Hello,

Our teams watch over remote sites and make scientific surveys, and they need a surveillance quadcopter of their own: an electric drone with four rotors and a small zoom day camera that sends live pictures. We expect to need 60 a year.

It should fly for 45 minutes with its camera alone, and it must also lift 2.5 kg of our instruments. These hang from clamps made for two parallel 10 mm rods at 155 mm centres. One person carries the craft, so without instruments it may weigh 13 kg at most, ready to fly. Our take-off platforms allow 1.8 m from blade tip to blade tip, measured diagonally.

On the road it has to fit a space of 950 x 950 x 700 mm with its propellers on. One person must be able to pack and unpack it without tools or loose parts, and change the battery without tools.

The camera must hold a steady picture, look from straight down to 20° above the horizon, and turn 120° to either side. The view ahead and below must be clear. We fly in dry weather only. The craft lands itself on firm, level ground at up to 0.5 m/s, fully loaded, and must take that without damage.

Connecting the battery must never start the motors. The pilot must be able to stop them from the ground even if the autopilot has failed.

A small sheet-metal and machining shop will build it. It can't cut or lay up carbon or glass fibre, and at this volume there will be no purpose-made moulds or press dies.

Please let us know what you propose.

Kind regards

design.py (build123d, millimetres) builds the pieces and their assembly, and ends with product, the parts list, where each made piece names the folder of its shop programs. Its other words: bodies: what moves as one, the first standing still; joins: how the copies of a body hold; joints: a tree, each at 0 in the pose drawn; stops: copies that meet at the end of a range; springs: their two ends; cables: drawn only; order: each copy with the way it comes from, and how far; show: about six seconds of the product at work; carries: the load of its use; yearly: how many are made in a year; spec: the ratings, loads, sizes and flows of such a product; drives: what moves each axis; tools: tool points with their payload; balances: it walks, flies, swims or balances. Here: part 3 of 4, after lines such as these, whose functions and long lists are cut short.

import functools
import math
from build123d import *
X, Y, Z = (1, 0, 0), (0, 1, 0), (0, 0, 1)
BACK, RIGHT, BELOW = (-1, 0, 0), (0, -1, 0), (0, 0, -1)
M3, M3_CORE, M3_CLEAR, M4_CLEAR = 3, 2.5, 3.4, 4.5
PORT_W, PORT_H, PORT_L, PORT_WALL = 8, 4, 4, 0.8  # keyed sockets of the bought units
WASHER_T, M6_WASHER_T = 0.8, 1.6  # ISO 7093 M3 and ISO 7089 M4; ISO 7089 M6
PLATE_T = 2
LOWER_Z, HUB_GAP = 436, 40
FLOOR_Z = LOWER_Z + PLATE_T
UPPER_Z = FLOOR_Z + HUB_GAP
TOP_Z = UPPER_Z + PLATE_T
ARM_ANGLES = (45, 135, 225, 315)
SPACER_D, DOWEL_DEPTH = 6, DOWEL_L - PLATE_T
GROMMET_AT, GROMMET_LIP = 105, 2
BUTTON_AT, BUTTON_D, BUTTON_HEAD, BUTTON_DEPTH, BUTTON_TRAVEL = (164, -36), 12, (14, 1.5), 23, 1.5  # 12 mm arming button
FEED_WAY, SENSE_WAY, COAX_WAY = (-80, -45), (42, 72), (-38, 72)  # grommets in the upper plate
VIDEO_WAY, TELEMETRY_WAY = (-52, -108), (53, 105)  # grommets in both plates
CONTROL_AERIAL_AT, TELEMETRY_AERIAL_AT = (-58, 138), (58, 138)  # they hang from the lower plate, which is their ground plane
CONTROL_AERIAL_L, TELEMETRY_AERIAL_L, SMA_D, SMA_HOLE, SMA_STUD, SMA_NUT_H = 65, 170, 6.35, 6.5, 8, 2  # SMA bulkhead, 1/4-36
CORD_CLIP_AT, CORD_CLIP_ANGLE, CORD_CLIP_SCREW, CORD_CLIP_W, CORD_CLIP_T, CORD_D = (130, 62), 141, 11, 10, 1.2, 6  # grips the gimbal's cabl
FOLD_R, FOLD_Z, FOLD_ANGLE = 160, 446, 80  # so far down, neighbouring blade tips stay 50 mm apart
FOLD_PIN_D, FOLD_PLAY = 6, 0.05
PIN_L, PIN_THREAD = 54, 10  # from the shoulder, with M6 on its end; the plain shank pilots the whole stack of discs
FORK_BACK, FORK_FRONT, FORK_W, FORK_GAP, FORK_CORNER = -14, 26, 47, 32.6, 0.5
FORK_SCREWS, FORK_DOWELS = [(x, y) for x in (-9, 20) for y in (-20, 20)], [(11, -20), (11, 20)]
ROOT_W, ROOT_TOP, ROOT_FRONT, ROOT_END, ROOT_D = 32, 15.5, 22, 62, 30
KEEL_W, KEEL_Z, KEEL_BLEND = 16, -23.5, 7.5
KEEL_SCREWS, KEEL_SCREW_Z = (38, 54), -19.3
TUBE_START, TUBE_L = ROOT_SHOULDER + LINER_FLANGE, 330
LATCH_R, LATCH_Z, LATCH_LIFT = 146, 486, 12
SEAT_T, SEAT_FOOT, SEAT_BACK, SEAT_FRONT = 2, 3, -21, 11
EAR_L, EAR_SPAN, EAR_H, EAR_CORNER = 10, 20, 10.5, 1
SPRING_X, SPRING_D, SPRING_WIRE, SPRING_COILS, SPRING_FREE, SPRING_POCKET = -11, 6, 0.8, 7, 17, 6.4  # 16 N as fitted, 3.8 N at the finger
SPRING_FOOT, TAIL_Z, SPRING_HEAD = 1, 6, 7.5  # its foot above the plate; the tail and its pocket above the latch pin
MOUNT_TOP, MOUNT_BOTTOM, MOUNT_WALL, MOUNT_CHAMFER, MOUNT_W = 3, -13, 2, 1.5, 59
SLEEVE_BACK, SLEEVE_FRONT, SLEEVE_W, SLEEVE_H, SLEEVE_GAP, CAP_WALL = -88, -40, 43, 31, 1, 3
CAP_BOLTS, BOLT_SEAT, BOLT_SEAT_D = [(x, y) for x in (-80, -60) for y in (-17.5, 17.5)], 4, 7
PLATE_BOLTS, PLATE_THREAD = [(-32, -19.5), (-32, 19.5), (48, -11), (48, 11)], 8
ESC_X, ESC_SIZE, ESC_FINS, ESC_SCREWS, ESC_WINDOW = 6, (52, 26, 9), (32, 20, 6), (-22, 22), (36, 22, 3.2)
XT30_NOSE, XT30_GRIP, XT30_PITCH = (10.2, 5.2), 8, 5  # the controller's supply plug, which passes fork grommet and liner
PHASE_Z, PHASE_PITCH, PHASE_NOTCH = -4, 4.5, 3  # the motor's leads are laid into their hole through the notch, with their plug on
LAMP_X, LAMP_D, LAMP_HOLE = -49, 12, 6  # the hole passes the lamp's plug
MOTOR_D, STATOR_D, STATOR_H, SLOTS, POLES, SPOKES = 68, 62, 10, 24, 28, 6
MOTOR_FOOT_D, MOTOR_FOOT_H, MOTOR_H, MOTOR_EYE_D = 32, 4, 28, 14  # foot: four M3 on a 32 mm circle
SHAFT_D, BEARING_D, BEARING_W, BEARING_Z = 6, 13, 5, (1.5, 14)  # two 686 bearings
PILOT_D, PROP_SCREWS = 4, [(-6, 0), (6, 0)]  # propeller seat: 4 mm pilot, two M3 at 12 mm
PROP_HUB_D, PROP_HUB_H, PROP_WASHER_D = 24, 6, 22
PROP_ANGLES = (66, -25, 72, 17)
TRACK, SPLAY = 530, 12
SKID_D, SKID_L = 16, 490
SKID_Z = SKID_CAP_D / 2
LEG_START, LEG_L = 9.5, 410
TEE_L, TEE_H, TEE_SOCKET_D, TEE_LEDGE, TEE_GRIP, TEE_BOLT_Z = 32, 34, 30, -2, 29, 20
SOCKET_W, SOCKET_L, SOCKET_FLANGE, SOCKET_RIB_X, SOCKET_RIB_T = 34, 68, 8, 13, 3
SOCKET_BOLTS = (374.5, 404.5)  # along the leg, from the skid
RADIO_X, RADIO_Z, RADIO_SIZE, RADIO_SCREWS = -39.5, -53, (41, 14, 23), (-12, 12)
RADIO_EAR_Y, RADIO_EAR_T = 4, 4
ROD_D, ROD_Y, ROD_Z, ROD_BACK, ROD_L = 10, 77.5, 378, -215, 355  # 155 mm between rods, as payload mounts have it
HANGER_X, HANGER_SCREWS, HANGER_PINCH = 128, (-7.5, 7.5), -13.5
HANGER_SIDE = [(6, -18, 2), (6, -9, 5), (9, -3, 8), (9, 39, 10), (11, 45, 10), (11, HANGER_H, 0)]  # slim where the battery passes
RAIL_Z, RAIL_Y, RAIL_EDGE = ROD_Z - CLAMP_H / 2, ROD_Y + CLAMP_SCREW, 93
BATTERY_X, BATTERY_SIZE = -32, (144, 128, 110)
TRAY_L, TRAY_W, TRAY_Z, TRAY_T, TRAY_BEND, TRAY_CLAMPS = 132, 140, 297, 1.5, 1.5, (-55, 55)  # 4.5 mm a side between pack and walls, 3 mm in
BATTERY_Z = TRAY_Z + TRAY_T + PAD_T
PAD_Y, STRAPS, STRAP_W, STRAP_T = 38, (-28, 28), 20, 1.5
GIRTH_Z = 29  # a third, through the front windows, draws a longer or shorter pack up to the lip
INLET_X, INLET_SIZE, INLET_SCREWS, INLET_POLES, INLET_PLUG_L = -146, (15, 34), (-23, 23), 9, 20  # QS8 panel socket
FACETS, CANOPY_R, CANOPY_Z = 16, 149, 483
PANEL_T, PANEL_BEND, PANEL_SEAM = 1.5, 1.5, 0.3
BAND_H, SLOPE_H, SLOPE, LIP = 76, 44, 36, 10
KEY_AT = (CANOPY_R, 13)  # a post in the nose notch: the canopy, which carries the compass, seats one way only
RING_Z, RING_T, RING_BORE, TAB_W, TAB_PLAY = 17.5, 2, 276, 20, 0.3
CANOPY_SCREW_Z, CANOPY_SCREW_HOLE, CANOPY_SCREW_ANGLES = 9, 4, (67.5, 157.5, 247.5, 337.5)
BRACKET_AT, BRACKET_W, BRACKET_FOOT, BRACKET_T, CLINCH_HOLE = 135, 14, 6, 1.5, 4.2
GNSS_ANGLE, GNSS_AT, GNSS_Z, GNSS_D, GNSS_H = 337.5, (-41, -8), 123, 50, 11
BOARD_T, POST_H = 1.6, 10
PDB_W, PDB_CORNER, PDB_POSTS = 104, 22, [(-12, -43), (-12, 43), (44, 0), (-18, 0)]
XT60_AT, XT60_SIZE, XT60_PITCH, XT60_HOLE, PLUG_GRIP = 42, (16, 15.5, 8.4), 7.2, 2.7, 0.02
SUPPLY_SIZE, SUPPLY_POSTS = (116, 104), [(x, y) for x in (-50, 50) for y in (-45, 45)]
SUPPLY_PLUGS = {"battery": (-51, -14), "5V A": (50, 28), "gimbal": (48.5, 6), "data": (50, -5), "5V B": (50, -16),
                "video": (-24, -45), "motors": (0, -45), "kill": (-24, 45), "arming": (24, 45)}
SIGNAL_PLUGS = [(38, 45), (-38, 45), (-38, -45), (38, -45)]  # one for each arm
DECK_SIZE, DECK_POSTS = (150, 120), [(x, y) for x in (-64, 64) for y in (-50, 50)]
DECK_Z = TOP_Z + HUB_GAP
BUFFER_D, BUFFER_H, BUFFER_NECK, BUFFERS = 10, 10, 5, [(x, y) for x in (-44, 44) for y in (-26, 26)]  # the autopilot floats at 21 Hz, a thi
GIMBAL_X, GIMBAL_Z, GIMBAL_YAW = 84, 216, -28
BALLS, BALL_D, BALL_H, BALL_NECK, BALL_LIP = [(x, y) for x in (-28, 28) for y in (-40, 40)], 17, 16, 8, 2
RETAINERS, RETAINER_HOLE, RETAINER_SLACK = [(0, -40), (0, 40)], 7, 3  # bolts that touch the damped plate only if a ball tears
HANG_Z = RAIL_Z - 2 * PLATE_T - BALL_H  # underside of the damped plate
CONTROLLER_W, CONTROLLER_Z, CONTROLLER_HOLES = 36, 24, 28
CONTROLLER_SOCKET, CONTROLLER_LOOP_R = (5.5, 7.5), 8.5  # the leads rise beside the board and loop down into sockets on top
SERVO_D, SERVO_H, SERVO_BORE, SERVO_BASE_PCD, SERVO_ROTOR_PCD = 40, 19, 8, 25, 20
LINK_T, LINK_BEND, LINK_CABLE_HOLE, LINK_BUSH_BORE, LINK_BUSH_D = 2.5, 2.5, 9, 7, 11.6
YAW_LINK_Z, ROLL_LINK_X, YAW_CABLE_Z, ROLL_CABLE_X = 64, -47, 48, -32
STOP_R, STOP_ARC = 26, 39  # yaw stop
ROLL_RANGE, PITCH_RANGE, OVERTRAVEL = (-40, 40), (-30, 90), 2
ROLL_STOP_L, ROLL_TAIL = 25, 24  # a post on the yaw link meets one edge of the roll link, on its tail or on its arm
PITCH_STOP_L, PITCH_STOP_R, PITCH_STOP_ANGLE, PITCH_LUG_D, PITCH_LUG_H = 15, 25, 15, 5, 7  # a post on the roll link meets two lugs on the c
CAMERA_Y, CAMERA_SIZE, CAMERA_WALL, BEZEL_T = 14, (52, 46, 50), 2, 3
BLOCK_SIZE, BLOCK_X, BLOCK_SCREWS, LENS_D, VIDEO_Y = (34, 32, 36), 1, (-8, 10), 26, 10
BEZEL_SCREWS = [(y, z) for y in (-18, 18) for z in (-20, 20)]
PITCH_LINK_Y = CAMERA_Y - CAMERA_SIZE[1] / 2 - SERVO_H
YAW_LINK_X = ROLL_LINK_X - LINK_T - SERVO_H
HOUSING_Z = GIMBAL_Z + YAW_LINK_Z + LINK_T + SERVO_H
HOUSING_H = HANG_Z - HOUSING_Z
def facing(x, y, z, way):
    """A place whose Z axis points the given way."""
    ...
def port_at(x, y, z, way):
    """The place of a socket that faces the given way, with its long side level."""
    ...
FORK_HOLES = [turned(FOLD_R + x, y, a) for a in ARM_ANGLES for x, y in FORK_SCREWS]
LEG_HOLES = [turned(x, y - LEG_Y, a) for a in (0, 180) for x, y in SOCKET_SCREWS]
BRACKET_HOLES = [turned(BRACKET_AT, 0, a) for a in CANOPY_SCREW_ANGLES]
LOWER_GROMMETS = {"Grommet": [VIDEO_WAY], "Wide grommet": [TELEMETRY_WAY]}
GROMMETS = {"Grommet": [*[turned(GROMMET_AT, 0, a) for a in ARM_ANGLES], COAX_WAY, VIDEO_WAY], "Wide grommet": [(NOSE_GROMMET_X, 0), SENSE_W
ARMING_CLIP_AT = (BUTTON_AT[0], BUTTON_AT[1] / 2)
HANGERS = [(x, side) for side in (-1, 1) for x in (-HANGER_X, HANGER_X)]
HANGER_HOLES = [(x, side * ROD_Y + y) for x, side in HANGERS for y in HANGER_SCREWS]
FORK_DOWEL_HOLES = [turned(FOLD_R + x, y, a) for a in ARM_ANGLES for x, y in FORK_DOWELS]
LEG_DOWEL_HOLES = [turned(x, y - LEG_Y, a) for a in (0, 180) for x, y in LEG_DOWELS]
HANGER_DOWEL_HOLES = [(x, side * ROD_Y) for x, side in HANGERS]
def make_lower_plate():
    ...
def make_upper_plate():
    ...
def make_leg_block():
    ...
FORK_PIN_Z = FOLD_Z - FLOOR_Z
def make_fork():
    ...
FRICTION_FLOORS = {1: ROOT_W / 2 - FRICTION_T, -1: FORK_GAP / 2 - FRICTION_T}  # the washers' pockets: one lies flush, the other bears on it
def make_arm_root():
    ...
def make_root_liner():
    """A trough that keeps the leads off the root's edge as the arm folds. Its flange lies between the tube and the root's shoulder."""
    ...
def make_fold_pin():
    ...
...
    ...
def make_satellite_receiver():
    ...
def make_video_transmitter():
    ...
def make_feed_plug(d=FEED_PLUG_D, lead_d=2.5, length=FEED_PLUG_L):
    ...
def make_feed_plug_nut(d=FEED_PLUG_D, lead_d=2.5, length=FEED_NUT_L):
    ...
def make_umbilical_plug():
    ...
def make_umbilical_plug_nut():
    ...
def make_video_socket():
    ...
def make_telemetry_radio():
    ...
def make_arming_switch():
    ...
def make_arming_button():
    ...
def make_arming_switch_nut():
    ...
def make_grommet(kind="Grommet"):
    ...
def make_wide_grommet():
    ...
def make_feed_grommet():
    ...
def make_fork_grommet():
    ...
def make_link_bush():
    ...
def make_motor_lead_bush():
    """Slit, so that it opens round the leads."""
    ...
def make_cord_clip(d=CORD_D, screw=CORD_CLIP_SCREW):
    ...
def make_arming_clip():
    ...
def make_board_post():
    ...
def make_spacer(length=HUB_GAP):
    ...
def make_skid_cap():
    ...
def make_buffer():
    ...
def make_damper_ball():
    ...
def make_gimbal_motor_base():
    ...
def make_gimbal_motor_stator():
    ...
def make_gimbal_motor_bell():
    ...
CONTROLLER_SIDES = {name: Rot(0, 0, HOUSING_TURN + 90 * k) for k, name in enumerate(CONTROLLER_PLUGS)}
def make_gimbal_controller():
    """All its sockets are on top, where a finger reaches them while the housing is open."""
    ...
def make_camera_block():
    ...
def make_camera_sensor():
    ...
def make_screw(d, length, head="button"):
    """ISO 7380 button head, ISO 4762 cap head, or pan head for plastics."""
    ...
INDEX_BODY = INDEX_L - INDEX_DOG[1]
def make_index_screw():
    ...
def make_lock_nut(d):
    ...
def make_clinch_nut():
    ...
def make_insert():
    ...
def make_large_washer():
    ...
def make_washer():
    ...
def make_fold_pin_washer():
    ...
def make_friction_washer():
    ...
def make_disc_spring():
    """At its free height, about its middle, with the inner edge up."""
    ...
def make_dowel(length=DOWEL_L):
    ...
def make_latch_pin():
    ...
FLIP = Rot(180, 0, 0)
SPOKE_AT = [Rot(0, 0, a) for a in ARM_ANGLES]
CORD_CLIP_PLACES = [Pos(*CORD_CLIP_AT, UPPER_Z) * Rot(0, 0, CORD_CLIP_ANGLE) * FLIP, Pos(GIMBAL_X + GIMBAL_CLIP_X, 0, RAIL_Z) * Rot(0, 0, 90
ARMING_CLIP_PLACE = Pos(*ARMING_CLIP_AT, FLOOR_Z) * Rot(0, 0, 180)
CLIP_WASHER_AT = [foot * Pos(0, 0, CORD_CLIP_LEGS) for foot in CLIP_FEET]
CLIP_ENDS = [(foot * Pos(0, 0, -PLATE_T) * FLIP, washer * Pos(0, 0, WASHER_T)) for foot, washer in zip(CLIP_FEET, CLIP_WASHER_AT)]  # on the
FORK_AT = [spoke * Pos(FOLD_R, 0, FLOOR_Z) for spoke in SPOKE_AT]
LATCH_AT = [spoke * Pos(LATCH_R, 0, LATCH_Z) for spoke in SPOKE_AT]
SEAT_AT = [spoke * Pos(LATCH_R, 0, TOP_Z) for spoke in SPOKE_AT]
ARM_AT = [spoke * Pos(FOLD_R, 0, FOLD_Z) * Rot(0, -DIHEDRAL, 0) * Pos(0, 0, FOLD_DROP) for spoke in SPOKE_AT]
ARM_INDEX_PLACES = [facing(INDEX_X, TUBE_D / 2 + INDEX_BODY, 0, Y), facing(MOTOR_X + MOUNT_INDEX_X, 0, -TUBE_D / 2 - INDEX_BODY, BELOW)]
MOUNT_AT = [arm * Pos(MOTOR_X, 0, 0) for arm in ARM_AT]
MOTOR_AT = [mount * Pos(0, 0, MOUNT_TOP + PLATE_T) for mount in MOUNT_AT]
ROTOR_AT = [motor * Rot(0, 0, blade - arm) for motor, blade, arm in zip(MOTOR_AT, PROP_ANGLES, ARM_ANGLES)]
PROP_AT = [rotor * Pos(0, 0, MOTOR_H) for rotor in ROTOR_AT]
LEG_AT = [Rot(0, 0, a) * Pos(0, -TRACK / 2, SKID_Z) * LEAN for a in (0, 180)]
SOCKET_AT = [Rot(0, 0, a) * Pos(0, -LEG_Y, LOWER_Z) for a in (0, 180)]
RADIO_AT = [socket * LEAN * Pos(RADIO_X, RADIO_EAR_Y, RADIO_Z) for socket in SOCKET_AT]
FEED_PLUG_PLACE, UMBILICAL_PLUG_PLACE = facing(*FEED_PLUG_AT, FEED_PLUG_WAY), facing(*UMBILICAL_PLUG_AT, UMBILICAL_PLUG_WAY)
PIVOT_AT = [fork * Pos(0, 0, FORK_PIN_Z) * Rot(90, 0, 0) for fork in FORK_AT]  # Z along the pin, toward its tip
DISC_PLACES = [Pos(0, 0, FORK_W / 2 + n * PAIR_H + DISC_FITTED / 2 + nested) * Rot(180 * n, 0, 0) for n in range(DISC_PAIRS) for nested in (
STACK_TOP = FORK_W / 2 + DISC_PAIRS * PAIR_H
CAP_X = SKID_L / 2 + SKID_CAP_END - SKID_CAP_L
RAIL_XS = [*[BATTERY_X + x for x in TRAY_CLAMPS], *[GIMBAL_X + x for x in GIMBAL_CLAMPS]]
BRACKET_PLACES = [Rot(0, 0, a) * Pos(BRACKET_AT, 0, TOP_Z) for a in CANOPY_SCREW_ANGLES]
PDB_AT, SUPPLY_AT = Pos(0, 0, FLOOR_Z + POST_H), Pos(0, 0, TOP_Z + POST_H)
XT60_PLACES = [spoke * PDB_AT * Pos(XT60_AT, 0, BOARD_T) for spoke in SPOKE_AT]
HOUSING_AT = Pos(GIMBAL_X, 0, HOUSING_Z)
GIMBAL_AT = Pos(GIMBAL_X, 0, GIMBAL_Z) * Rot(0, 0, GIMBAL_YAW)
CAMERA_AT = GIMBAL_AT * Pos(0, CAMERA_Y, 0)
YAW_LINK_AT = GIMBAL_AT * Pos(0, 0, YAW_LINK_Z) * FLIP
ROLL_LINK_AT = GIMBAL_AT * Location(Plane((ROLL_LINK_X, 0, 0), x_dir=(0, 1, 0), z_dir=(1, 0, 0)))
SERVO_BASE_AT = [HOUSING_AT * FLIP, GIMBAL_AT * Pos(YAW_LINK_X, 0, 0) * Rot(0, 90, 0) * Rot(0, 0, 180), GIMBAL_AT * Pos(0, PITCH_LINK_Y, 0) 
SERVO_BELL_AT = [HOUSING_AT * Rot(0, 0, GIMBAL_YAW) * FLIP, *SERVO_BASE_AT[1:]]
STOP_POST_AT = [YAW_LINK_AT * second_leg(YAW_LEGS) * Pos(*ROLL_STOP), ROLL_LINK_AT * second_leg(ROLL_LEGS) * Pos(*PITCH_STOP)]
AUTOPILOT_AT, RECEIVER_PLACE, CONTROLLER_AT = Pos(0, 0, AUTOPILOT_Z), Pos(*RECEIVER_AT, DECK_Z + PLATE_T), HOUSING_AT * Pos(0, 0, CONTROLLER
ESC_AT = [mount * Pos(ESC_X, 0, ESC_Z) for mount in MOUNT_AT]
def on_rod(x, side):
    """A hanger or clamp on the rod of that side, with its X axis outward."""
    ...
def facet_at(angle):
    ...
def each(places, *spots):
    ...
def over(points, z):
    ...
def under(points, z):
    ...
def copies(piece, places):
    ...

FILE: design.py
if __name__ == "__main__":
    screw, cap_screw = functools.partial(make_screw, 3), functools.partial(make_screw, 3, head="cap")
    assembly = Compound(children=[
        Pos(0, 0, LOWER_Z) * make_lower_plate(),  # Lower plate-1
        Pos(0, 0, UPPER_Z) * make_upper_plate(),  # Upper plate-1
        *copies(make_spacer(), over(BRACKET_HOLES, FLOOR_Z) + over(DECK_POSTS, TOP_Z)),  # Spacer
        *copies(make_leg_block(), each(SOCKET_AT, Pos(0, 0, PLATE_T))),  # Leg block
        *copies(make_dowel(), over(FORK_DOWEL_HOLES, LOWER_Z) + under(HANGER_DOWEL_HOLES, FLOOR_Z) + over(LEG_DOWEL_HOLES, LOWER_Z) + under(LEG_DOWEL_HOLES[::2], TOP_Z)),  # Dowel
        *copies(screw(10), under(FORK_HOLES + BRACKET_HOLES, LOWER_Z)),  # Lower hub screw
        *copies(screw(10), each(FORK_AT, *over(FORK_SCREWS[2:], HUB_GAP + PLATE_T)) + over(LEG_HOLES, TOP_Z)),  # Upper hub screw
        *copies(make_grommet(), over(GROMMETS["Grommet"], TOP_Z) + over(LOWER_GROMMETS["Grommet"], FLOOR_Z)),  # Grommet
        *copies(make_wide_grommet(), [*over(GROMMETS["Wide grommet"], TOP_Z), *over(LOWER_GROMMETS["Wide grommet"], FLOOR_Z), Pos(GIMBAL_X, 0, HANG_Z + PLATE_T)]),  # Wide grommet
        Pos(*FEED_WAY, TOP_Z) * make_feed_grommet(),  # Feed grommet-1
        *copies(make_cord_clip(), CORD_CLIP_PLACES),  # Cord clip
        ARMING_CLIP_PLACE * make_arming_clip(),  # Arming clip-1
        *copies(make_washer(), CLIP_WASHER_AT),  # Cord clip washer
        *copies(make_screw(4, 12), [CLIP_ENDS[0][0], CLIP_ENDS[1][1], CLIP_ENDS[2][0]]),  # Cord clip screw
        *copies(make_lock_nut(4), [CLIP_ENDS[0][1], CLIP_ENDS[1][0], CLIP_ENDS[2][1]]),  # Cord clip nut
        Pos(*BUTTON_AT, TOP_Z) * make_arming_switch(),  # Arming switch-1
        Pos(*BUTTON_AT, TOP_Z) * make_arming_button(),  # Arming button-1
        Pos(*BUTTON_AT, TOP_Z) * make_arming_switch_nut(),  # Arming switch nut-1

        *copies(make_fork(), FORK_AT),  # Fork
        *copies(make_fork_grommet(), each(FORK_AT, facing(FORK_BACK, 0, HUB_GAP / 2, (-1, 0, 0)))),  # Fork grommet
        *copies(make_fold_pin(), each(PIVOT_AT, Pos(0, 0, -ROOT_W / 2) * FLIP)),  # Fold pin
        *copies(make_friction_washer(), each(PIVOT_AT, Pos(0, 0, -FRICTION_FLOORS[1]) * FLIP, Pos(0, 0, FRICTION_FLOORS[-1]))),  # Friction washer
        *copies(make_disc_spring(), each(PIVOT_AT, *DISC_PLACES)),  # Disc spring
        *copies(make_fold_pin_washer(), each(PIVOT_AT, Pos(0, 0, STACK_TOP))),  # Fold pin washer
        *copies(make_lock_nut(6), each(PIVOT_AT, Pos(0, 0, STACK_TOP + M6_WASHER_T))),  # Fold pin nut
        *copies(make_latch_seat(), SEAT_AT),  # Latch seat
        *copies(screw(12), each(SEAT_AT, *over(SEAT_SCREWS, SEAT_FOOT))),  # Latch seat screw
        *copies(make_latch(), LATCH_AT),  # Latch
        *copies(make_latch_pin(), each(LATCH_AT, facing(0, -EAR_SPAN / 2, 0, (0, 1, 0)))),  # Latch pin
        *copies(make_latch_spring(), each(SEAT_AT, Pos(SPRING_X, 0, SPRING_FOOT))),  # Latch spring

        *copies(make_arm_root(), ARM_AT),  # Arm root
        *copies(cap_screw(16), each(ARM_AT, *[facing(x, KEEL_W / 2, KEEL_SCREW_Z, (0, 1, 0)) for x in KEEL_SCREWS])),  # Root clamp screw
        *copies(make_index_screw(), each(ARM_AT, *ARM_INDEX_PLACES) + each(LEG_AT, facing(0, SKID_D / 2 + INDEX_BODY, 0, Y))),  # Index screw
        *copies(make_root_liner(), ARM_AT),  # Root liner
        *copies(make_arm_tube(), each(ARM_AT, Pos(TUBE_START, 0, 0))),  # Arm tube
        *copies(make_motor_mount(), MOUNT_AT),  # Motor mount
        *copies(make_mount_cap(), MOUNT_AT),  # Mount cap
        *copies(screw(10), each(MOUNT_AT, *over(CAP_BOLTS, BOLT_SEAT))),  # Mount cap bolt
        *copies(screw(8), each(MOTOR_AT, *over(PLATE_BOLTS, 0))),  # Motor plate bolt
        *copies(make_motor_lead_bush(), each(MOUNT_AT, port_at(ESC_X, MOUNT_W / 2, PHASE_Z, Y))),  # Motor lead bush
        *copies(make_arm_lamp(), each(MOUNT_AT, Pos(LAMP_X, 0, SLEEVE_H / 2))),  # Arm lamp
        *copies(make_speed_controller(), ESC_AT),  # Speed controller
        *copies(make_controller_plug(), each(ESC_AT, ESC_PORTS["power"])),  # Controller plug
        *copies(screw(6), each(MOUNT_AT, *under([(ESC_X + x, 0) for x in ESC_SCREWS], MOUNT_BOTTOM))),  # Speed controller screw
        *copies(make_motor_plate(), each(MOUNT_AT, Pos(0, 0, MOUNT_TOP))),  # Motor plate
        *copies(screw(6), each(MOUNT_AT, *under(MOTOR_FOOT, MOUNT_TOP))),  # Motor screw
        *copies(make_motor_base(), MOTOR_AT),  # Motor base
        *copies(make_motor_stator(), MOTOR_AT),  # Motor stator
        *copies(make_motor_bearing(), each(MOTOR_AT, *[Pos(0, 0, z) for z in BEARING_Z])),  # Motor bearing
        *copies(make_motor_bell(), ROTOR_AT),  # Motor bell
        *copies(make_motor_magnet_ring(), ROTOR_AT),  # Motor magnet ring
        *copies(make_motor_circlip(), ROTOR_AT),  # Motor circlip
        *copies(make_cw_propeller(), PROP_AT[0::2]),  # CW propeller
        *copies(make_ccw_propeller(), PROP_AT[1::2]),  # CCW propeller
        *copies(make_prop_washer(), each(PROP_AT, Pos(0, 0, PROP_HUB_H))),  # Propeller washer
        *copies(screw(12), each(PROP_AT, *over(PROP_SCREWS, PROP_HUB_H + PLATE_T))),  # Propeller screw

        *copies(make_leg_socket(), SOCKET_AT),  # Leg socket
        *copies(make_large_washer(), under(LEG_HOLES, LOWER_Z - SOCKET_FLANGE)),  # Leg socket washer
        *copies(screw(20), under(LEG_HOLES, LOWER_Z - SOCKET_FLANGE - WASHER_T)),  # Leg socket screw
        *copies(make_leg(), each(LEG_AT, Pos(0, 0, LEG_START) * Rot(0, -90, 0))),  # Leg
        *copies(make_screw(4, 40), each(LEG_AT, *[facing(0, -SOCKET_W / 2, s, (0, -1, 0)) for s in SOCKET_BOLTS])),  # Leg bolt
        *copies(make_lock_nut(4), each(LEG_AT, *[facing(0, SOCKET_W / 2, s, (0, 1, 0)) for s in SOCKET_BOLTS])),  # Leg nut
        *copies(make_tee(), LEG_AT),  # Tee
        *copies(screw(35), each(LEG_AT, facing(0, -TEE_GRIP / 2, TEE_BOLT_Z, RIGHT))),  # Tee bolt
        *copies(make_lock_nut(3), each(LEG_AT, facing(0, TEE_GRIP / 2, TEE_BOLT_Z, Y))),  # Tee nut
        *copies(make_skid(), each(LEG_AT, Pos(-SKID_L / 2, 0, 0))),  # Skid
        *copies(make_skid_cap(), [facing(CAP_X, y, SKID_Z, (1, 0, 0)) for y in (-TRACK / 2, TRACK / 2)]),  # Front skid cap
        *copies(make_skid_cap(), [facing(-CAP_X, y, SKID_Z, (-1, 0, 0)) for y in (-TRACK / 2, TRACK / 2)]),  # Rear skid cap
        RADIO_AT[0] * make_video_transmitter(),  # Video transmitter-1
        RADIO_AT[0] * facing(15, -RADIO_SIZE[1], -1, (0, -1, 0)) * make_video_socket(),  # Video socket-1
        RADIO_AT[1] * make_telemetry_radio(),  # Telemetry radio-1
        FEED_PLUG_PLACE * make_feed_plug(),  # Feed plug-1
        FEED_PLUG_PLACE * make_feed_plug_nut(),  # Feed plug nut-1
        Pos(*CONTROL_AERIAL_AT, LOWER_Z) * make_control_aerial(),  # Control aerial-1
        Pos(*TELEMETRY_AERIAL_AT, LOWER_Z) * make_telemetry_aerial(),  # Telemetry aerial-1
        *copies(make_aerial_nut(), over([CONTROL_AERIAL_AT, TELEMETRY_AERIAL_AT], FLOOR_Z)),  # Aerial nut

        *copies(screw(8), each(RADIO_AT, *[facing(x, RADIO_EAR_T, 0, (0, 1, 0)) for x in RADIO_SCREWS])),  # Radio screw

        *copies(make_rod(), [Pos(ROD_BACK, y, ROD_Z) for y in (-ROD_Y, ROD_Y)]),  # Rod
        *copies(make_rod_hanger(), [on_rod(x, side) for x, side in HANGERS]),  # Rod hanger
        *copies(screw(10), over(HANGER_HOLES, FLOOR_Z)),  # Hanger screw
        *copies(cap_screw(12), [on_rod(x, side) * facing(HANGER_SIDE[0][0], HANGER_PINCH, 0, (1, 0, 0)) for x, side in HANGERS]),  # Hanger clamp screw
        *copies(make_rod_clamp(), [on_rod(x, side) for side in (-1, 1) for x in RAIL_XS]),  # Rod clamp
        Pos(BATTERY_X, 0, TRAY_Z) * make_battery_tray(),  # Battery tray-1
        *copies(cap_screw(16), under([(x, y) for y in (-RAIL_Y, RAIL_Y) for x in RAIL_XS[:2]], RAIL_Z - TRAY_T)),  # Tray screw
        *copies(make_battery_pad(), over([(BATTERY_X, -PAD_Y), (BATTERY_X, PAD_Y)], TRAY_Z + TRAY_T)),  # Battery pad
        Pos(BATTERY_X, 0, BATTERY_Z) * make_battery(),  # Battery-1
        *copies(make_battery_strap(), over([(BATTERY_X + x, 0) for x in STRAPS], TRAY_Z)),  # Battery strap
        Pos(BATTERY_X, 0, TRAY_Z + GIRTH_Z) * make_girth_strap(),  # Girth strap-1
        Pos(INLET_X, 0, FLOOR_Z) * make_battery_socket(),  # Battery socket-1
        *copies(screw(6), under([(INLET_X, y) for y in INLET_SCREWS], LOWER_Z)),  # Battery socket screw
        Pos(INLET_X, 0, FLOOR_Z - 8) * make_battery_plug(),  # Battery plug-1

        *copies(make_board_post(), over(PDB_POSTS, FLOOR_Z) + over(SUPPLY_POSTS, TOP_Z)),  # Board post
        *copies(screw(6), under(PDB_POSTS, LOWER_Z) + under(SUPPLY_POSTS, UPPER_Z)),  # Board post screw
        *copies(screw(6), each([PDB_AT], *over(PDB_POSTS, BOARD_T)) + each([SUPPLY_AT], *over(SUPPLY_POSTS, BOARD_T))),  # Board screw
        PDB_AT * make_distribution_board(),  # Distribution board-1
        *copies(make_arm_socket(), XT60_PLACES),  # Arm socket
        *copies(make_arm_plug(), each(XT60_PLACES, Pos(XT60_SIZE[0], 0, 0))),  # Arm plug
        SUPPLY_AT * make_supply_board(),  # Supply board-1
        Pos(0, 0, DECK_Z) * make_deck(),  # Deck-1
        *copies(screw(10), under(DECK_POSTS, UPPER_Z) + over(DECK_POSTS, DECK_Z + PLATE_T)),  # Deck screw
        *copies(make_buffer(), over(BUFFERS, DECK_Z + PLATE_T)),  # Autopilot buffer
        AUTOPILOT_AT * make_autopilot(),  # Autopilot-1
        RECEIVER_PLACE * make_receiver(),  # Control receiver-1

        *copies(make_canopy_bracket(), BRACKET_PLACES),  # Canopy bracket
        *copies(screw(10), over(BRACKET_HOLES, TOP_Z + BRACKET_T)),  # Bracket screw
        *copies(make_clinch_nut(), each(BRACKET_PLACES, facing(BRACKET_WALL - BRACKET_T / 2, 0, BRACKET_NUT_Z, (-1, 0, 0)))),  # Bracket nut
        *copies(screw(6), [facet_at(a) * facing(PANEL_T / 2, 0, CANOPY_SCREW_Z, (1, 0, 0)) for a in CANOPY_SCREW_ANGLES]),  # Canopy screw
        Pos(*KEY_AT, TOP_Z) * make_board_post(),  # Canopy key-1
        Pos(*KEY_AT, UPPER_Z) * FLIP * screw(6),  # Canopy key screw-1
        Pos(0, 0, CANOPY_Z + RING_Z) * make_canopy_ring(),  # Canopy ring-1
        *copies(make_plain_panel(), map(facet_at, PANELS["Plain panel"][1])),  # Plain panel
        *copies(make_nose_panel(), map(facet_at, PANELS["Nose panel"][1])),  # Nose panel
        *copies(make_arm_panel(), map(facet_at, PANELS["Arm panel"][1])),  # Arm panel
        *copies(make_window_panel(), map(facet_at, PANELS["Window panel"][1])),  # Window panel
        *copies(make_screwed_panel(), map(facet_at, PANELS["Screwed panel"][1])),  # Screwed panel
        Pos(0, 0, CANOPY_Z + BAND_H + SLOPE_H + PANEL_T / 2) * make_crown(),  # Crown-1
        facet_at(GNSS_ANGLE) * make_antenna_pedestal(),  # Antenna pedestal-1
        facet_at(GNSS_ANGLE) * Pos(*GNSS_AT, GNSS_Z) * make_satellite_receiver(),  # Satellite receiver-1

        Pos(GIMBAL_X, 0, RAIL_Z - PLATE_T) * make_gimbal_top_plate(),  # Gimbal top plate-1
        *copies(cap_screw(16), under([(x, y) for y in (-RAIL_Y, RAIL_Y) for x in RAIL_XS[2:]], RAIL_Z - PLATE_T)),  # Gimbal screw
        UMBILICAL_PLUG_PLACE * make_umbilical_plug(),  # Umbilical plug-1
        UMBILICAL_PLUG_PLACE * make_umbilical_plug_nut(),  # Umbilical plug nut-1
        *copies(make_damper_ball(), each([Pos(GIMBAL_X, 0, 0)], *over(BALLS, HANG_Z + PLATE_T))),  # Damper ball
        *copies(screw(30), each([Pos(GIMBAL_X, 0, 0)], *over(RETAINERS, RAIL_Z))),  # Retainer bolt
        *copies(make_large_washer(), each([Pos(GIMBAL_X, 0, 0)], *under(RETAINERS, HANG_Z - RETAINER_SLACK))),  # Retainer washer
        *copies(make_lock_nut(3), each([Pos(GIMBAL_X, 0, 0)], *under(RETAINERS, RAIL_Z - PLATE_T), *under(RETAINERS, HANG_Z - RETAINER_SLACK - WASHER_T))),  # Retainer nut
        Pos(GIMBAL_X, 0, HANG_Z) * make_gimbal_damped_plate(),  # Gimbal damped plate-1
        HOUSING_AT * make_gimbal_housing(),  # Gimbal housing-1
        *copies(make_insert(), each([HOUSING_AT], *over(HOUSING_HOLES, HOUSING_H), *over(CONTROLLER_POSTS, CONTROLLER_Z))),  # Housing insert
        *copies(screw(6), each([HOUSING_AT], *over(HOUSING_HOLES, HOUSING_H + PLATE_T), *over(CONTROLLER_POSTS, CONTROLLER_Z + BOARD_T))),  # Housing screw
        CONTROLLER_AT * make_gimbal_controller(),  # Gimbal controller-1
        *copies(make_gimbal_motor_base(), SERVO_BASE_AT),  # Gimbal motor base
        *copies(make_gimbal_motor_stator(), SERVO_BASE_AT),  # Gimbal motor stator
        *copies(make_gimbal_motor_bell(), SERVO_BELL_AT),  # Gimbal motor bell
        *copies(screw(6), each(SERVO_BASE_AT, *under(SERVO_BASE_HOLES, -LINK_T))),  # Gimbal base screw
        *copies(screw(6), each(SERVO_BELL_AT, *over(SERVO_ROTOR_HOLES, SERVO_H + LINK_T))),  # Gimbal bell screw
        YAW_LINK_AT * make_yaw_link(),  # Yaw link-1
        GIMBAL_AT * Pos(-STOP_R, 0, YAW_LINK_Z) * FLIP * screw(8),  # Yaw stop screw-1
        GIMBAL_AT * Pos(-STOP_R, 0, YAW_LINK_Z + LINK_T) * make_lock_nut(3),  # Yaw stop nut-1
        ROLL_LINK_AT * make_roll_link(),  # Roll link-1
        STOP_POST_AT[0] * make_spacer(ROLL_STOP_L),  # Roll stop-1
        STOP_POST_AT[1] * make_spacer(PITCH_STOP_L),  # Pitch stop-1
        *copies(screw(10), each(STOP_POST_AT, Pos(0, 0, -LINK_T) * FLIP)),  # Stop screw
        *copies(make_link_bush(), each([YAW_LINK_AT], *link_bushes(YAW_LEGS)) + each([ROLL_LINK_AT], *link_bushes(ROLL_LEGS))),  # Link bush
        CAMERA_AT * make_camera_case(),  # Camera case-1
        CAMERA_AT * make_camera_block(),  # Camera block-1
        *copies(screw(12), each([CAMERA_AT], *under([(x, 0) for x in BLOCK_SCREWS], -CAMERA_SIZE[2] / 2))),  # Camera screw
        CAMERA_AT * facing(CAMERA_WALL - CAMERA_SIZE[0] / 2, 0, 0, (1, 0, 0)) * make_camera_sensor(),  # Camera attitude sensor-1
        CAMERA_AT * Pos(CASE_FRONT, 0, 0) * Plane.YZ.location * make_camera_bezel(),  # Camera bezel-1
        *copies(make_screw(2.2, 6.5, "pan"), [CAMERA_AT * facing(CASE_FRONT + BEZEL_T / 2, y, z, (1, 0, 0)) for y, z in BEZEL_SCREWS]),  # Bezel screw
    ])

# ---------------------------------------------------------------- product

HERE = Location()
ARMS = range(4)


def point(place, *at):
    return [round(v, 2) for v in (place * Pos(*at)).position]


def way(place, direction):
    return [round(v, 4) for v in ((place * Pos(*direction)).position - place.position).normalized()]


def shift(place, move):
    return [round(v, 2) for v in (place * Pos(*move)).position - place.position]


def named(piece, first=1, last=None):
    return [f"{piece}-{n}" for n in range(first, (last or first) + 1)]


def share(piece, k, count=1):
    """The copies of a piece that belong to arm, leg or motor k, which has count of them."""
    return named(piece, k * count + 1, (k + 1) * count)


def shares(k, **counts):
    return [copy for piece, count in counts.items() for copy in share(piece.replace("_", " "), k, count)]


def made(folder, material, finish, **more):
    return dict(folder=folder, material=material, finish=finish, **more)


def unit(name, material, finish, grams, *tapped_holes, **more):
    threads = [dict(male=False, d=M3, pitch=0.5, **{"from": list(a), "to": list(b)}) for a, b in tapped_holes]
    return dict(bought=name, material=material, finish=finish, grams=grams, **({"threads": threads} if threads else {}), **more)


def fine_thread(male, d, pitch, start, end):
    return [{"male": male, "d": d, "pitch": pitch, "from": [0, 0, start], "to": [0, 0, end]}]


def spacer(length, grams):
    return unit(f"aluminium round spacer M3 x {length}, threaded, outside {SPACER_D}", "aluminium", "black anodised", grams, *[((0, 0, z), (0, 0, length / 2)) for z in (0, length)])


def black(standard):
    return dict(bought=standard, finish="blackened steel")


def lead(d, finish, *stations):
    """A cable through stations (body, place, point, direction), or (point, direction) on the frame."""
    placed = [station if len(station) == 4 else ("frame", HERE, *station) for station in stations]
    return dict(d=d, finish=finish, through=[[body, point(place, *at), way(place, toward)] for body, place, at, toward in placed])


def leaving(socket, body="frame"):
    return body, socket, (0, 0, 0), Z


def entering(socket, body="frame"):
    return body, socket, (0, 0, 0), BELOW


def put(names, direction=Z, travel=40, place=HERE):
    return {"put": [names] if isinstance(names, str) else names, "from": way(place, direction), "travel": travel}


def first(name):
    return {"put": [name]}


def group(name, *steps):
    return {"group": name, "steps": list(steps)}


ALLOY, STRONG_ALLOY, SHEET = "aluminium 6061-T6", "aluminium 7075-T6", "aluminium 5052-H32"
BLACK, NYLON, ORANGE, RED = "#26242a anodised aluminium", "#2b2a30 plastic", "#f0401e paint", "#b8231c plastic"
OUTRUNNER = "brushless outrunner motor 6210, 160 KV, 12S 52 V 18 A continuous and 30 A peak, 24 slots 28 poles"
GIMBAL_MOTOR = "brushless gimbal motor 3506, 12 V 4.5 ohm, 0.1 N m at 0.7 A and 0.2 N m peak, 8 mm hollow shaft, with magnetic angle sensor"
TRANSMITTER = "video transmitter 12 V 5 W with two stub aerials and SMA socket"
PUSH_BUTTON = "panel push button 12 mm, latching, flush, changeover 2 A, with potted three-core lead"
FEED_PLUG = "in-line plug and socket with screw collar, 2 poles, 30 V 3 A"
UMBILICAL_PLUG = "in-line plug and socket with screw collar, 4 poles, keyed, 30 V 3 A"
STANDOFF = unit("hexagon standoff M3 x 10, female-female, 5.5 across flats, brass", "brass", "brass", 1.8, *[((0, 0, z), (0, 0, POST_H / 2)) for z in (0, POST_H)])
RADIO_THREADS = [((x, 0, 0), (x, -5, 0)) for x in RADIO_SCREWS]

PIECES = {
    "Lower plate": made("lower_plate", ALLOY, BLACK),
    "Upper plate": made("upper_plate", ALLOY, BLACK),
    "Leg block": made("leg_block", ALLOY, BLACK),
    "Fork": made("fork", ALLOY, BLACK),
    "Fold pin": made("fold_pin", "stainless steel 420", "blackened steel", threads=fine_thread(True, FOLD_PIN_D, 1, -PIN_L, PIN_THREAD - PIN_L)),
    "Latch seat": made("latch_seat", ALLOY, BLACK),
    "Latch": made("latch", ALLOY, "#c8303a anodised aluminium"),
    "Latch spring": made("latch_spring", "stainless steel 304", "stainless steel"),
    "Arm root": made("arm_root", ALLOY, BLACK),
    "Root liner": made("root_liner", "PA12", NYLON),
    "Arm tube": made("arm_tube", ALLOY, ORANGE),
    "Motor mount": made("motor_mount", ALLOY, BLACK),
    "Mount cap": made("mount_cap", ALLOY, BLACK),
    "Motor plate": made("motor_plate", ALLOY, BLACK),
    "Propeller washer": made("prop_washer", ALLOY, "#77757c anodised aluminium"),
    "Leg socket": made("leg_socket", "PA12", NYLON),
    "Leg": made("leg", ALLOY, ORANGE),
    "Tee": made("tee", ALLOY, BLACK),
    "Skid": made("skid", STRONG_ALLOY, BLACK),
    "Rod": made("rod", STRONG_ALLOY, BLACK),
    "Rod hanger": made("rod_hanger", ALLOY, BLACK),
    "Rod clamp": made("rod_clamp", ALLOY, BLACK),
    "Battery tray": made("battery_tray", SHEET, BLACK),
    "Battery pad": made("battery_pad", "rubber EPDM", "black rubber"),
    "Distribution board": made("distribution_board", "FR4", "green"),
    "Supply board": made("supply_board", "FR4", "green"),
    "Deck": made("deck", ALLOY, BLACK),
    "Canopy bracket": made("canopy_bracket", SHEET, BLACK),
    "Canopy ring": made("canopy_ring", "ASA", "#7d1a18 plastic"),
    **{name: made(name.lower().replace(" ", "_"), "ASA", RED) for name in PANELS},
    "Crown": made("crown", "ASA", RED),
    "Antenna pedestal": made("antenna_pedestal", "PA12", NYLON),
    "Gimbal top plate": made("gimbal_top_plate", ALLOY, BLACK),
    "Gimbal damped plate": made("gimbal_damped_plate", ALLOY, BLACK),
    "Gimbal housing": made("gimbal_housing", "PA12", NYLON),
    "Yaw link": made("yaw_link", SHEET, BLACK),
    "Roll link": made("roll_link", SHEET, BLACK),
    "Camera case": made("camera_case", "PA12", NYLON),
    "Camera bezel": made("camera_bezel", "PA12", NYLON),

    "Motor base": unit(OUTRUNNER, "aluminium 7075", "black anodised", 30, *[((x, y, 0), (x, y, MOTOR_FOOT_H)) for x, y in MOTOR_FOOT]),
    "Motor stator": unit(OUTRUNNER, "copper on silicon steel", "copper", 150),
    "Motor bearing": unit(OUTRUNNER, "bearing steel", "steel", 2.7),
    "Motor bell": unit(OUTRUNNER, "aluminium and steel", "#c9c4c8 aluminium", 21, *[((x, y, MOTOR_H), (x, y, MOTOR_H - 5)) for x, y in PROP_SCREWS]),
    "Motor magnet ring": unit(OUTRUNNER, "steel and neodymium magnets", "#26242a paint", 45),
    "Motor circlip": unit(OUTRUNNER, "spring steel", "blackened steel", 0.3),
    "CW propeller": unit("carbon propeller 21 x 7 inch, clockwise", "carbon fibre", "#66666f plastic", 46),
    "CCW propeller": unit("carbon propeller 21 x 7 inch, anticlockwise", "carbon fibre", "#66666f plastic", 46),
    "Speed controller": unit("brushless speed controller 12S 52 V 40 A with heat sink, XT30 socket, lamp output and current limit, set to 29 A", "aluminium and FR4", "black anodised", 32,
                             *[((x, 0, 0), (x, 0, 5)) for x in ESC_SCREWS]),
    "Controller plug": unit("XT30 plug 500 V, 15 A continuous and 30 A peak", "PA6 and brass", "#d8b21e plastic", 1.2),
    "Arm lamp": unit("LED navigation lamp 5 V 0.3 W, self-adhesive", "PC", "#cfc66a plastic", 1),
    "Battery": unit("lithium-ion battery pack 12S5P of 5 Ah cells, 44.4 V 25 Ah 120 A, with handle, 125 A fuse, protection board and thermistor", "lithium cells in PVC", "#2a2730 plastic", 4400),
    **{name: unit("hook-and-loop strap 20 x 650", "webbing", "black fabric", 12, flexible=True) for name in ("Battery strap", "Girth strap")},
    "Battery socket": unit("QS8 panel socket 500 V 150 A, with brass nuts in its flange", "PA6 and brass", "black plastic", 26, *[((0, y, 0), (0, y, 4)) for y in INLET_SCREWS]),
    "Battery plug": unit("QS8 anti-spark plug 500 V 150 A", "PA6 and brass", "black plastic", 24),
    "Arm socket": unit("XT60 board socket 500 V 30 A", "PA6 and brass", "#d8b21e plastic", 4),
    "Arm plug": unit("XT60 plug 500 V 30 A", "PA6 and brass", "#d8b21e plastic", 4),
    "Autopilot": unit("flight controller 5 V 2.5 W with gyros, barometer and two supply inputs", "ABS and FR4", "black plastic", 70),
    "Control receiver": unit("radio control receiver 5 V 0.5 W with whip, second aerial input, and supply input and bistable changeover kill contact on one socket, self-adhesive", "ABS and FR4", "black plastic", 15),
    "Control aerial": dict(unit("whip aerial 2.4 GHz on an SMA bulkhead, with coaxial lead", "TPE and brass", "black plastic", 8), threads=fine_thread(True, SMA_D, 0.706, 0, SMA_STUD)),
    "Telemetry aerial": dict(unit("half-wave aerial 900 MHz on an SMA bulkhead, with coaxial lead", "TPE and brass", "black plastic", 14), threads=fine_thread(True, SMA_D, 0.706, 0, SMA_STUD)),
    "Aerial nut": dict(unit("SMA bulkhead nut 1/4-36, 8 across flats", "brass", "gold", 0.4), threads=fine_thread(False, SMA_D, 0.706, 0, SMA_NUT_H)),
    "Feed plug": unit(FEED_PLUG, "PVC and brass", "#2a2c5a plastic", 2),
    "Feed plug nut": unit(FEED_PLUG, "brass", "gold", 2),
    "Umbilical plug": unit(UMBILICAL_PLUG, "brass", "nickel", 5),
    "Umbilical plug nut": unit(UMBILICAL_PLUG, "brass", "nickel", 5),
    "Satellite receiver": unit("GNSS receiver with compass 5 V 0.5 W, self-adhesive", "ABS and FR4", "#3b3d48 plastic", 30),
    "Video transmitter": unit(TRANSMITTER, "aluminium", "#9a949c aluminium", 38, *RADIO_THREADS),
    "Video socket": unit(TRANSMITTER, "brass", "gold", 3),
    "Telemetry radio": unit("telemetry radio 900 MHz 5 V 4 W", "aluminium", "black anodised", 30, *RADIO_THREADS),
    "Arming switch": dict(unit(PUSH_BUTTON, "stainless steel 304", "blackened steel", 5), threads=fine_thread(True, BUTTON_D, 0.75, 0, -12)),
    "Arming button": unit(PUSH_BUTTON, "stainless steel 304", "blackened steel", 0.8),
    "Arming switch nut": dict(unit(PUSH_BUTTON, "nickel brass", "nickel", 1.1), threads=fine_thread(False, BUTTON_D, 0.75, -PLATE_T, -PLATE_T - 3)),
    "Gimbal motor base": unit(GIMBAL_MOTOR, "aluminium", "black anodised", 20, *[((x, y, 0), (x, y, 4.5)) for x, y in SERVO_BASE_HOLES]),
    "Gimbal motor stator": unit(GIMBAL_MOTOR, "copper on silicon steel", "copper", 33),
    "Gimbal motor bell": unit(GIMBAL_MOTOR, "aluminium and steel", "black anodised", 29, *[((x, y, SERVO_H), (x, y, SERVO_H - 4)) for x, y in SERVO_ROTOR_HOLES]),
    "Gimbal controller": unit("three-axis brushless gimbal controller 12 V 3 x 1.5 A, with a serial port for the camera", "FR4", "green", 9),
    "Camera block": unit("zoom camera block 12 V 3 W with serial control", "aluminium and glass", "#1c1c24 plastic", 95,
                         *[((x, 0, -BLOCK_SIZE[2] / 2), (x, 0, 6 - BLOCK_SIZE[2] / 2)) for x in BLOCK_SCREWS]),
    "Camera attitude sensor": unit("inertial sensor module 5 V 0.05 W, self-adhesive", "FR4", "green", 2),
    "Damper ball": unit("gimbal damper ball 17 x 16 for 8 mm holes", "silicone", "black rubber", 3),
    "Autopilot buffer": unit("flight controller damper ball 10 x 10 for 5 mm holes, hollow, 0.3 N/mm", "silicone", "black rubber", 0.5),
    **{f"{end} skid cap": unit("rubber end cap for 16 mm tube, 30 x 34", "rubber", f"{colour} rubber", 20) for end, colour in (("Front", "#353036"), ("Rear", "#b83a3c"))},
    "Grommet": unit("rubber grommet for a 12 mm hole, 12 x 8, 2 mm panel", "rubber", "black rubber", 1, flexible=True),
    **{name: unit("rubber grommet for a 16 mm hole, 16 x 12, 2 mm panel", "rubber", "black rubber", 1.4, flexible=True) for name in ("Wide grommet", "Fork grommet")},
    "Feed grommet": unit("rubber grommet for a 20 mm hole, 20 x 15, 2 mm panel", "rubber", "black rubber", 2, flexible=True),
    "Link bush": unit("ribbed push-in cable bush for a 9 mm hole, 7 mm bore", "rubber", "black rubber", 0.2),
    "Motor lead bush": unit("slit ribbed push-in cable bush for a 9 mm hole, 7 mm bore", "rubber", "black rubber", 0.2),
    "Board post": STANDOFF,
    "Canopy key": STANDOFF,
    "Spacer": spacer(HUB_GAP, 2.4),
    "Roll stop": spacer(ROLL_STOP_L, 1.5),
    "Pitch stop": spacer(PITCH_STOP_L, 0.9),
    "Cord clip": unit("nylon P-clip 6 mm, 10 wide, M4, black", "PA6", "black plastic", 0.65, flexible=True),
    "Arming clip": unit("nylon P-clip 4 mm, 10 wide, M4, black", "PA6", "black plastic", 0.55, flexible=True),
    **{name: unit("large or penny washer ISO7093 M3, 9 x 0.8, zinc steel", "mild steel", "zinc steel", 0.35) for name in ("Retainer washer", "Leg socket washer")},
    "Friction washer": unit("plastic washer M6, 6.4 x 12 x 1.6, glass-filled nylon", "PA6-GF30", "black plastic", 0.18),
    "Disc spring": unit("disc spring DIN 2093 A, 12.5 x 6.2 x 0.7, 660 N", "spring steel", "blackened steel", 0.5, flexible=True),
    "Dowel": unit("hardened dowel pin 3 m6 x 8, steel, ISO 8734", "hardened steel, 60 HRC", "ground steel", 0.45),
    "Latch pin": unit("hardened dowel pin 3 m6 x 20, steel, ISO 8734", "hardened steel, 60 HRC", "ground steel", 1.1),
    "Index screw": dict(unit("set screw ISO 4028 M3 x 4, dog point", "steel 45H", "blackened steel", 0.15), threads=fine_thread(True, M3, 0.5, 0, -INDEX_BODY)),

    # Every screw in a metal thread gets medium threadlocker, which isn't listed as a join
    **{name: black("ISO7380 M3x6") for name in ("Speed controller screw", "Motor screw", "Battery socket screw", "Board post screw", "Board screw",
                                                "Canopy key screw", "Housing screw", "Gimbal base screw", "Gimbal bell screw")},
    "Canopy screw": dict(bought="ISO7380 M3x6", finish="stainless steel"),
    **{name: black("ISO7380 M3x8") for name in ("Radio screw", "Yaw stop screw", "Motor plate bolt")},
    **{name: black("ISO7380 M3x10") for name in ("Lower hub screw", "Upper hub screw", "Hanger screw", "Deck screw", "Bracket screw", "Mount cap bolt", "Stop screw")},
    **{name: black("ISO7380 M3x12") for name in ("Propeller screw", "Camera screw", "Latch seat screw")},
    "Leg socket screw": black("ISO7380 M3x20"),
    "Retainer bolt": black("ISO7380 M3x30"),
    "Tee bolt": black("ISO7380 M3x35"),
    "Cord clip screw": black("ISO7380 M4x12"),
    "Leg bolt": dict(bought="ISO7380 M4x40", finish="stainless steel"),
    "Hanger clamp screw": black("ISO4762 M3x12"),
    **{name: black("ISO4762 M3x16") for name in ("Root clamp screw", "Tray screw", "Gimbal screw")},
    "Bezel screw": black("TAPPING 2.2x6.5"),
    **{name: black("ISO10511 M3") for name in ("Tee nut", "Retainer nut", "Yaw stop nut")},
    **{name: black("ISO10511 M4") for name in ("Leg nut", "Cord clip nut")},
    "Fold pin nut": black("ISO7040 M6"),
    "Cord clip washer": black("ISO7089 M4"),
    "Fold pin washer": black("ISO7089 M6"),
    "Bracket nut": dict(bought="CLINCH M3"),
    "Housing insert": dict(bought="INSERT M3x4"),
}

PROPELLERS = ["CW propeller-1", "CCW propeller-1", "CW propeller-2", "CCW propeller-2"]
STRAP_COPIES = [*named("Battery strap", 1, 2), "Girth strap-1"]
PANEL_COPIES = [(f"{name}-{n}", a) for name, (_, angles) in PANELS.items() for n, a in enumerate(angles, 1)]
ARM, LATCH, ROTOR, FOLD = ([f"{name} {k + 1}" for k in ARMS] for name in ("arm", "latch", "rotor", "fold"))
DOWELLED = [*sorted(2 * named("Fork", 1, 4)), *named("Rod hanger", 1, 4), *sorted(2 * named("Leg block", 1, 2)), *named("Leg block", 1, 2)]  # what each dowel is pressed into
GROMMETED = {"Upper plate-1": [*named("Grommet", 1, 6), *named("Wide grommet", 1, 3), "Feed grommet-1"],
             "Lower plate-1": ["Grommet-7", "Wide grommet-4"], "Gimbal damped plate-1": ["Wide grommet-5"]}

BODIES = {
    "frame": ["Lower plate-1"],  # the gimbal's damped plate and housing and the autopilot float on rubber, but count as frame
    "arming button": ["Arming button-1"],
    **{ARM[k]: shares(k, Arm_root=1, Root_clamp_screw=2, Index_screw=2, Friction_washer=2, Root_liner=1, Arm_tube=1, Motor_mount=1, Mount_cap=1, Mount_cap_bolt=4, Motor_plate_bolt=4,
                      Motor_lead_bush=1, Arm_lamp=1, Speed_controller=1, Speed_controller_screw=2, Controller_plug=1,
                      Motor_plate=1, Motor_screw=4, Motor_base=1, Motor_stator=1, Motor_bearing=2) for k in ARMS},
    **{LATCH[k]: share("Latch", k) for k in ARMS},
    **{ROTOR[k]: [PROPELLERS[k], *shares(k, Motor_bell=1, Motor_magnet_ring=1, Motor_circlip=1, Propeller_washer=1, Propeller_screw=2)] for k in ARMS},
    "yaw link": ["Yaw link-1", "Yaw stop screw-1", "Yaw stop nut-1", "Roll stop-1", *shares(0, Stop_screw=1, Link_bush=3, Gimbal_motor_bell=1, Gimbal_bell_screw=4),
                 *shares(1, Gimbal_motor_base=1, Gimbal_motor_stator=1, Gimbal_base_screw=4)],
    "roll link": ["Roll link-1", "Pitch stop-1", *shares(1, Stop_screw=1, Link_bush=3, Gimbal_motor_bell=1, Gimbal_bell_screw=4),
                  *shares(2, Gimbal_motor_base=1, Gimbal_motor_stator=1, Gimbal_base_screw=4)],
    "camera": [*shares(0, Camera_case=1, Camera_block=1, Camera_screw=2, Camera_attitude_sensor=1, Camera_bezel=1, Bezel_screw=4), *shares(2, Gimbal_motor_bell=1, Gimbal_bell_screw=4)],
}

# Plugs are held by their sprung contacts and inserts are set with heat ("press"); lamps, receivers and sensor are self-adhesive ("glue")
JOINS = [
    *[[f"{a}-{n}", f"{b}-{n}", how] for n in (1, 2, 3, 4) for a, b, how in (
        ("Latch pin", "Latch seat", "press"), ("Root liner", "Arm root", "glue"), ("Arm tube", "Arm root", "clamp"), ("Arm tube", "Motor mount", "clamp"), ("Arm tube", "Mount cap", "clamp"),
        ("Fork grommet", "Fork", "snap"), ("Motor lead bush", "Motor mount", "press"), ("Arm lamp", "Mount cap", "glue"), ("Arm plug", "Arm socket", "press"),
        ("Controller plug", "Speed controller", "press"), ("Bracket nut", "Canopy bracket", "press"))],
    *[[copy, "Distribution board-1", "solder"] for copy in named("Arm socket", 1, 4)],
    *[[f"Dowel-{n}", block, "press"] for n, block in enumerate(DOWELLED, 1)],
    *[[copy, plate, "snap"] for plate, grommets in GROMMETED.items() for copy in grommets],
    *[[f"{tube_name}-{n}", f"Tee-{n}", "glue"] for tube_name in ("Leg", "Skid") for n in (1, 2)],
    *[[copy, held, "snap"] for copy in named("Autopilot buffer", 1, 4) for held in ("Deck-1", "Autopilot-1")],
    *[[f"{end} skid cap-{n}", f"Skid-{n}", "press"] for end in ("Front", "Rear") for n in (1, 2)],
    *[[copy, f"Rod-{k + 1}", "clamp"] for k in (0, 1) for copy in shares(k, Rod_hanger=2, Rod_clamp=4)],
    *[[copy, "Battery tray-1", "glue"] for copy in named("Battery pad", 1, 2)],
    *[[copy, held, "tie"] for copy in STRAP_COPIES for held in ("Battery-1", "Battery tray-1")],  # drawn tight and closed by hook and loop
    *[[copy, held, "glue"] for copy, _ in PANEL_COPIES for held in ("Canopy ring-1", "Crown-1")],  # solvent cement, which joins the panels' seams too
    *[[copy, held, "snap"] for copy in named("Damper ball", 1, 4) for held in ("Gimbal top plate-1", "Gimbal damped plate-1")],
    *[[copy, "Gimbal housing-1", "press"] for copy in named("Housing insert", 1, 8)],
    *[[copy, link_copy, "press"] for k, link_copy in enumerate(("Yaw link-1", "Roll link-1")) for copy in share("Link bush", k, 3)],
    ["Battery plug-1", "Battery socket-1", "press"],
    ["Control receiver-1", "Deck-1", "glue"],
    ["Antenna pedestal-1", "Screwed panel-4", "glue"],
    ["Satellite receiver-1", "Antenna pedestal-1", "glue"],
    ["Camera attitude sensor-1", "Camera case-1", "glue"],
]

CROSSWISE = [(arm - blade) % 180 - 90 for arm, blade in zip(ARM_ANGLES, PROP_ANGLES)]  # turns each propeller across its arm, for folding
JOINTS = [
    *[dict(name=LATCH[k], type="hinge", on="frame", moves=LATCH[k], at=point(LATCH_AT[k], 0, 0, 0), axis=way(LATCH_AT[k], RIGHT), range=[0, LATCH_LIFT]) for k in ARMS],
    *[dict(name=FOLD[k], type="hinge", on="frame", moves=ARM[k], at=point(FORK_AT[k], 0, 0, FORK_PIN_Z), axis=way(FORK_AT[k], Y), range=[0, FOLD_ANGLE], lifted=True,
           after={LATCH[k]: LATCH_LIFT, ROTOR[k]: CROSSWISE[k]}, holds_by=[f"Latch-{k + 1}", f"Arm root-{k + 1}"]) for k in ARMS],
    *[dict(name=ROTOR[k], type="hinge", on=ARM[k], moves=ROTOR[k], at=point(MOTOR_AT[k], 0, 0, STATOR_H), axis=way(MOTOR_AT[k], Z)) for k in ARMS],
    dict(name="arming button", type="slide", on="frame", moves="arming button", at=[*BUTTON_AT, TOP_Z + BUTTON_HEAD[1]], axis=BELOW, range=[0, BUTTON_TRAVEL]),
    dict(name="camera yaw", type="hinge", on="frame", moves="yaw link", at=point(HOUSING_AT, 0, 0, -SERVO_H / 2), axis=Z, range=[-150 - GIMBAL_YAW, 150 - GIMBAL_YAW]),
    dict(name="camera roll", type="hinge", on="yaw link", moves="roll link", at=point(SERVO_BASE_AT[1], 0, 0, SERVO_H / 2), axis=way(GIMBAL_AT, X), range=ROLL_RANGE),
    dict(name="camera pitch", type="hinge", on="roll link", moves="camera", at=point(SERVO_BASE_AT[2], 0, 0, SERVO_H / 2), axis=way(GIMBAL_AT, Y), range=PITCH_RANGE),
]


PDB_TOP, SUPPLY_TOP = FLOOR_Z + POST_H + BOARD_T, TOP_Z + POST_H + BOARD_T
BATTERY_BACK = BATTERY_X - BATTERY_SIZE[0] / 2
SERIAL_WAY, AERIAL_WAY = [(TELEMETRY_WAY[0], TELEMETRY_WAY[1] + y) for y in (-1.5, 1.5)]  # side by side in the grommets
ARMING_BEND = -ARMING_CLIP_AT[1] - CORD_CLIP_W / 2  # the button's lead turns into its clip and out of it
MOTOR_LEAD_D, THIN_LEAD_D = 2.8, 1.5  # gimbal: three 26 AWG phases and three sensor cores; four 32 AWG signal cores


def supply(plug):
    return Pos(*SUPPLY_PLUGS[plug], SUPPLY_TOP)


def autopilot(socket):
    return AUTOPILOT_AT * AUTOPILOT_PORTS[socket]

def arm_leads(k):
    spoke, arm, mount, body = SPOKE_AT[k], ARM_AT[k], MOUNT_AT[k], ARM[k]
    plug_x, plug_z, base_z = XT60_AT + XT60_SIZE[0] + 10, PDB_TOP + XT60_SIZE[2] / 2, MOUNT_TOP + PLATE_T + MOTOR_FOOT_H / 2
    sx, sy = (math.copysign(1, v) for v in SIGNAL_PLUGS[k])
    controller = {name: ESC_AT[k] * socket for name, socket in ESC_PORTS.items()}
    power = [lead(3.5, colour, ("frame", spoke, (plug_x, 3.6 * s, plug_z), X), ("frame", spoke, (102, 36 * s, 452), X), ("frame", spoke, (136, 3 * s, 456), X),
                  ("frame", spoke, (150, 3 * s, 457), (1, 0, 0.1)), (body, arm, (2, 3 * s, 0.5), X), (body, mount, (-56, XT30_PITCH / 2 * s, -4), X),
                  (body, controller["power"], (-XT30_PITCH / 2 * s, 0, PORT_L + XT30_GRIP), BELOW))
             for s, colour in ((1, "red silicone"), (-1, "black silicone"))]
    signal = lead(2, "white silicone", leaving(Pos(*SIGNAL_PLUGS[k], SUPPLY_TOP)), ((50 * sx, 60 * sy, 510), (sx, 0.8 * sy, 0)), ("frame", spoke, (GROMMET_AT, 0, TOP_Z + 8), BELOW),
                  ("frame", spoke, (GROMMET_AT, 0, 452), BELOW), ("frame", spoke, (114.5, 0, 442.5), X), ("frame", spoke, (124, 0, 452), Z), ("frame", spoke, (133.5, 0, 461), X),
                  ("frame", spoke, (150, 0, 461), X), (body, arm, (2, 0, 3.5), X), (body, mount, (-56, -3, 1), X), (body, mount, (-38, -6.8, -2), (1, -0.2, -0.3)),
                  entering(controller["signal"], body))
    phases = [lead(2.4, "black silicone", (body, ESC_AT[k] * ESC_PHASE_PORT, (-PHASE_PITCH * s, 0, 0), Z),
                   (body, mount, (ESC_X + 1.6 * s, MOUNT_W / 2, PHASE_Z + 1.2 - 1.9 * abs(s)), (0, 1, -0.2)),
                   *[(body, mount * Pos(x, 41, 0.5) * Rot(a, 0, 0), (0, 0, -9), Y) for a in range(0, 181, 45)],
                   (body, mount, (x, math.sqrt((STATOR_D / 2) ** 2 - x * x), base_z), (0, -1, -0.2)))
              for s, x in ((-1, ESC_X - 2.8), (0, ESC_X), (1, ESC_X + 2.8))]
    lamp = lead(1.5, "black silicone", (body, mount, (LAMP_X, 0, SLEEVE_H / 2), BELOW), (body, mount, (LAMP_X, 0.4, 6), BELOW),
                (body, mount, (LAMP_X + 7, 4, -0.8), (1, 0.6, -0.25)), (body, mount, (LAMP_X + 16, 7.6, -3.6), (1, 0.2, -0.4)), entering(controller["lamp"], body))
    return [*power, signal, *phases, lamp]


def in_bundle(side, out, *stations):
    """A lead's place in the gimbal's bundle, whose middle runs through stations (body, x, z, heading in degrees from X toward Z)."""
    return [(body, GIMBAL_AT * Pos(x, 0, z) * Rot(0, -heading, 0), (0, side, out), X) for body, x, z, heading in stations]


YAW_SHAFT = [("frame", 0, HOUSING_Z - GIMBAL_Z, -90), ("yaw link", 0, YAW_LINK_Z + 1, -90), ("yaw link", -11, YAW_LINK_Z - 9.5, 180)]
ROLL_SHAFT = [("yaw link", YAW_LINK_X - 1, YAW_CABLE_Z, 195), ("yaw link", YAW_LINK_X - 13, 32, -90), ("yaw link", YAW_LINK_X - 13, 11, -90), ("yaw link", YAW_LINK_X - 2, 0, 0),
              ("roll link", ROLL_LINK_X - LINK_T, 0, 0)]


def from_controller(socket):
    """Out of a socket on the gimbal controller, over and down beside the board, and in under it."""
    (x, y), r, side = CONTROLLER_SOCKET, CONTROLLER_LOOP_R, CONTROLLER_AT * CONTROLLER_SIDES[socket]
    over_top = [("frame", side * Pos(x + r, y, BOARD_T + PORT_L) * Rot(0, a, 0), (-r, 0, 0), Z) for a in range(0, 181, 45)]
    beneath = [("frame", side * Pos(x + 2 * r, y, -3) * Rot(0, 0, 15) * Pos(-r, 0, 0) * Rot(0, a, 0), (r, 0, 0), BELOW) for a in (0, 45, 90)]
    return [("frame", side, (x, y, BOARD_T), Z), *over_top, *beneath]


def camera_lead(socket, s, *last):
    """One of the two thin leads that pass all three hollow shafts."""
    on_link = [((ROLL_LINK_X + 3.5, -6), RIGHT), ((-39.5, -18), (0.6, -1, 0)), ((ROLL_CABLE_X - 0.5, PITCH_LINK_Y - 1.5), (0.4, -1, 0)), ((-22, PITCH_LINK_Y - 9), X), ((-6, PITCH_LINK_Y - 9), X),
               ((0, PITCH_LINK_Y - 3), Y)]
    return lead(THIN_LEAD_D, "black silicone", *from_controller(socket), *in_bundle(0, 1.7 * s, *YAW_SHAFT, *ROLL_SHAFT),
                *[("roll link", GIMBAL_AT, (*at, s), toward) for at, toward in on_link], ("camera", CAMERA_AT, (0, -23, s), Y), *last)
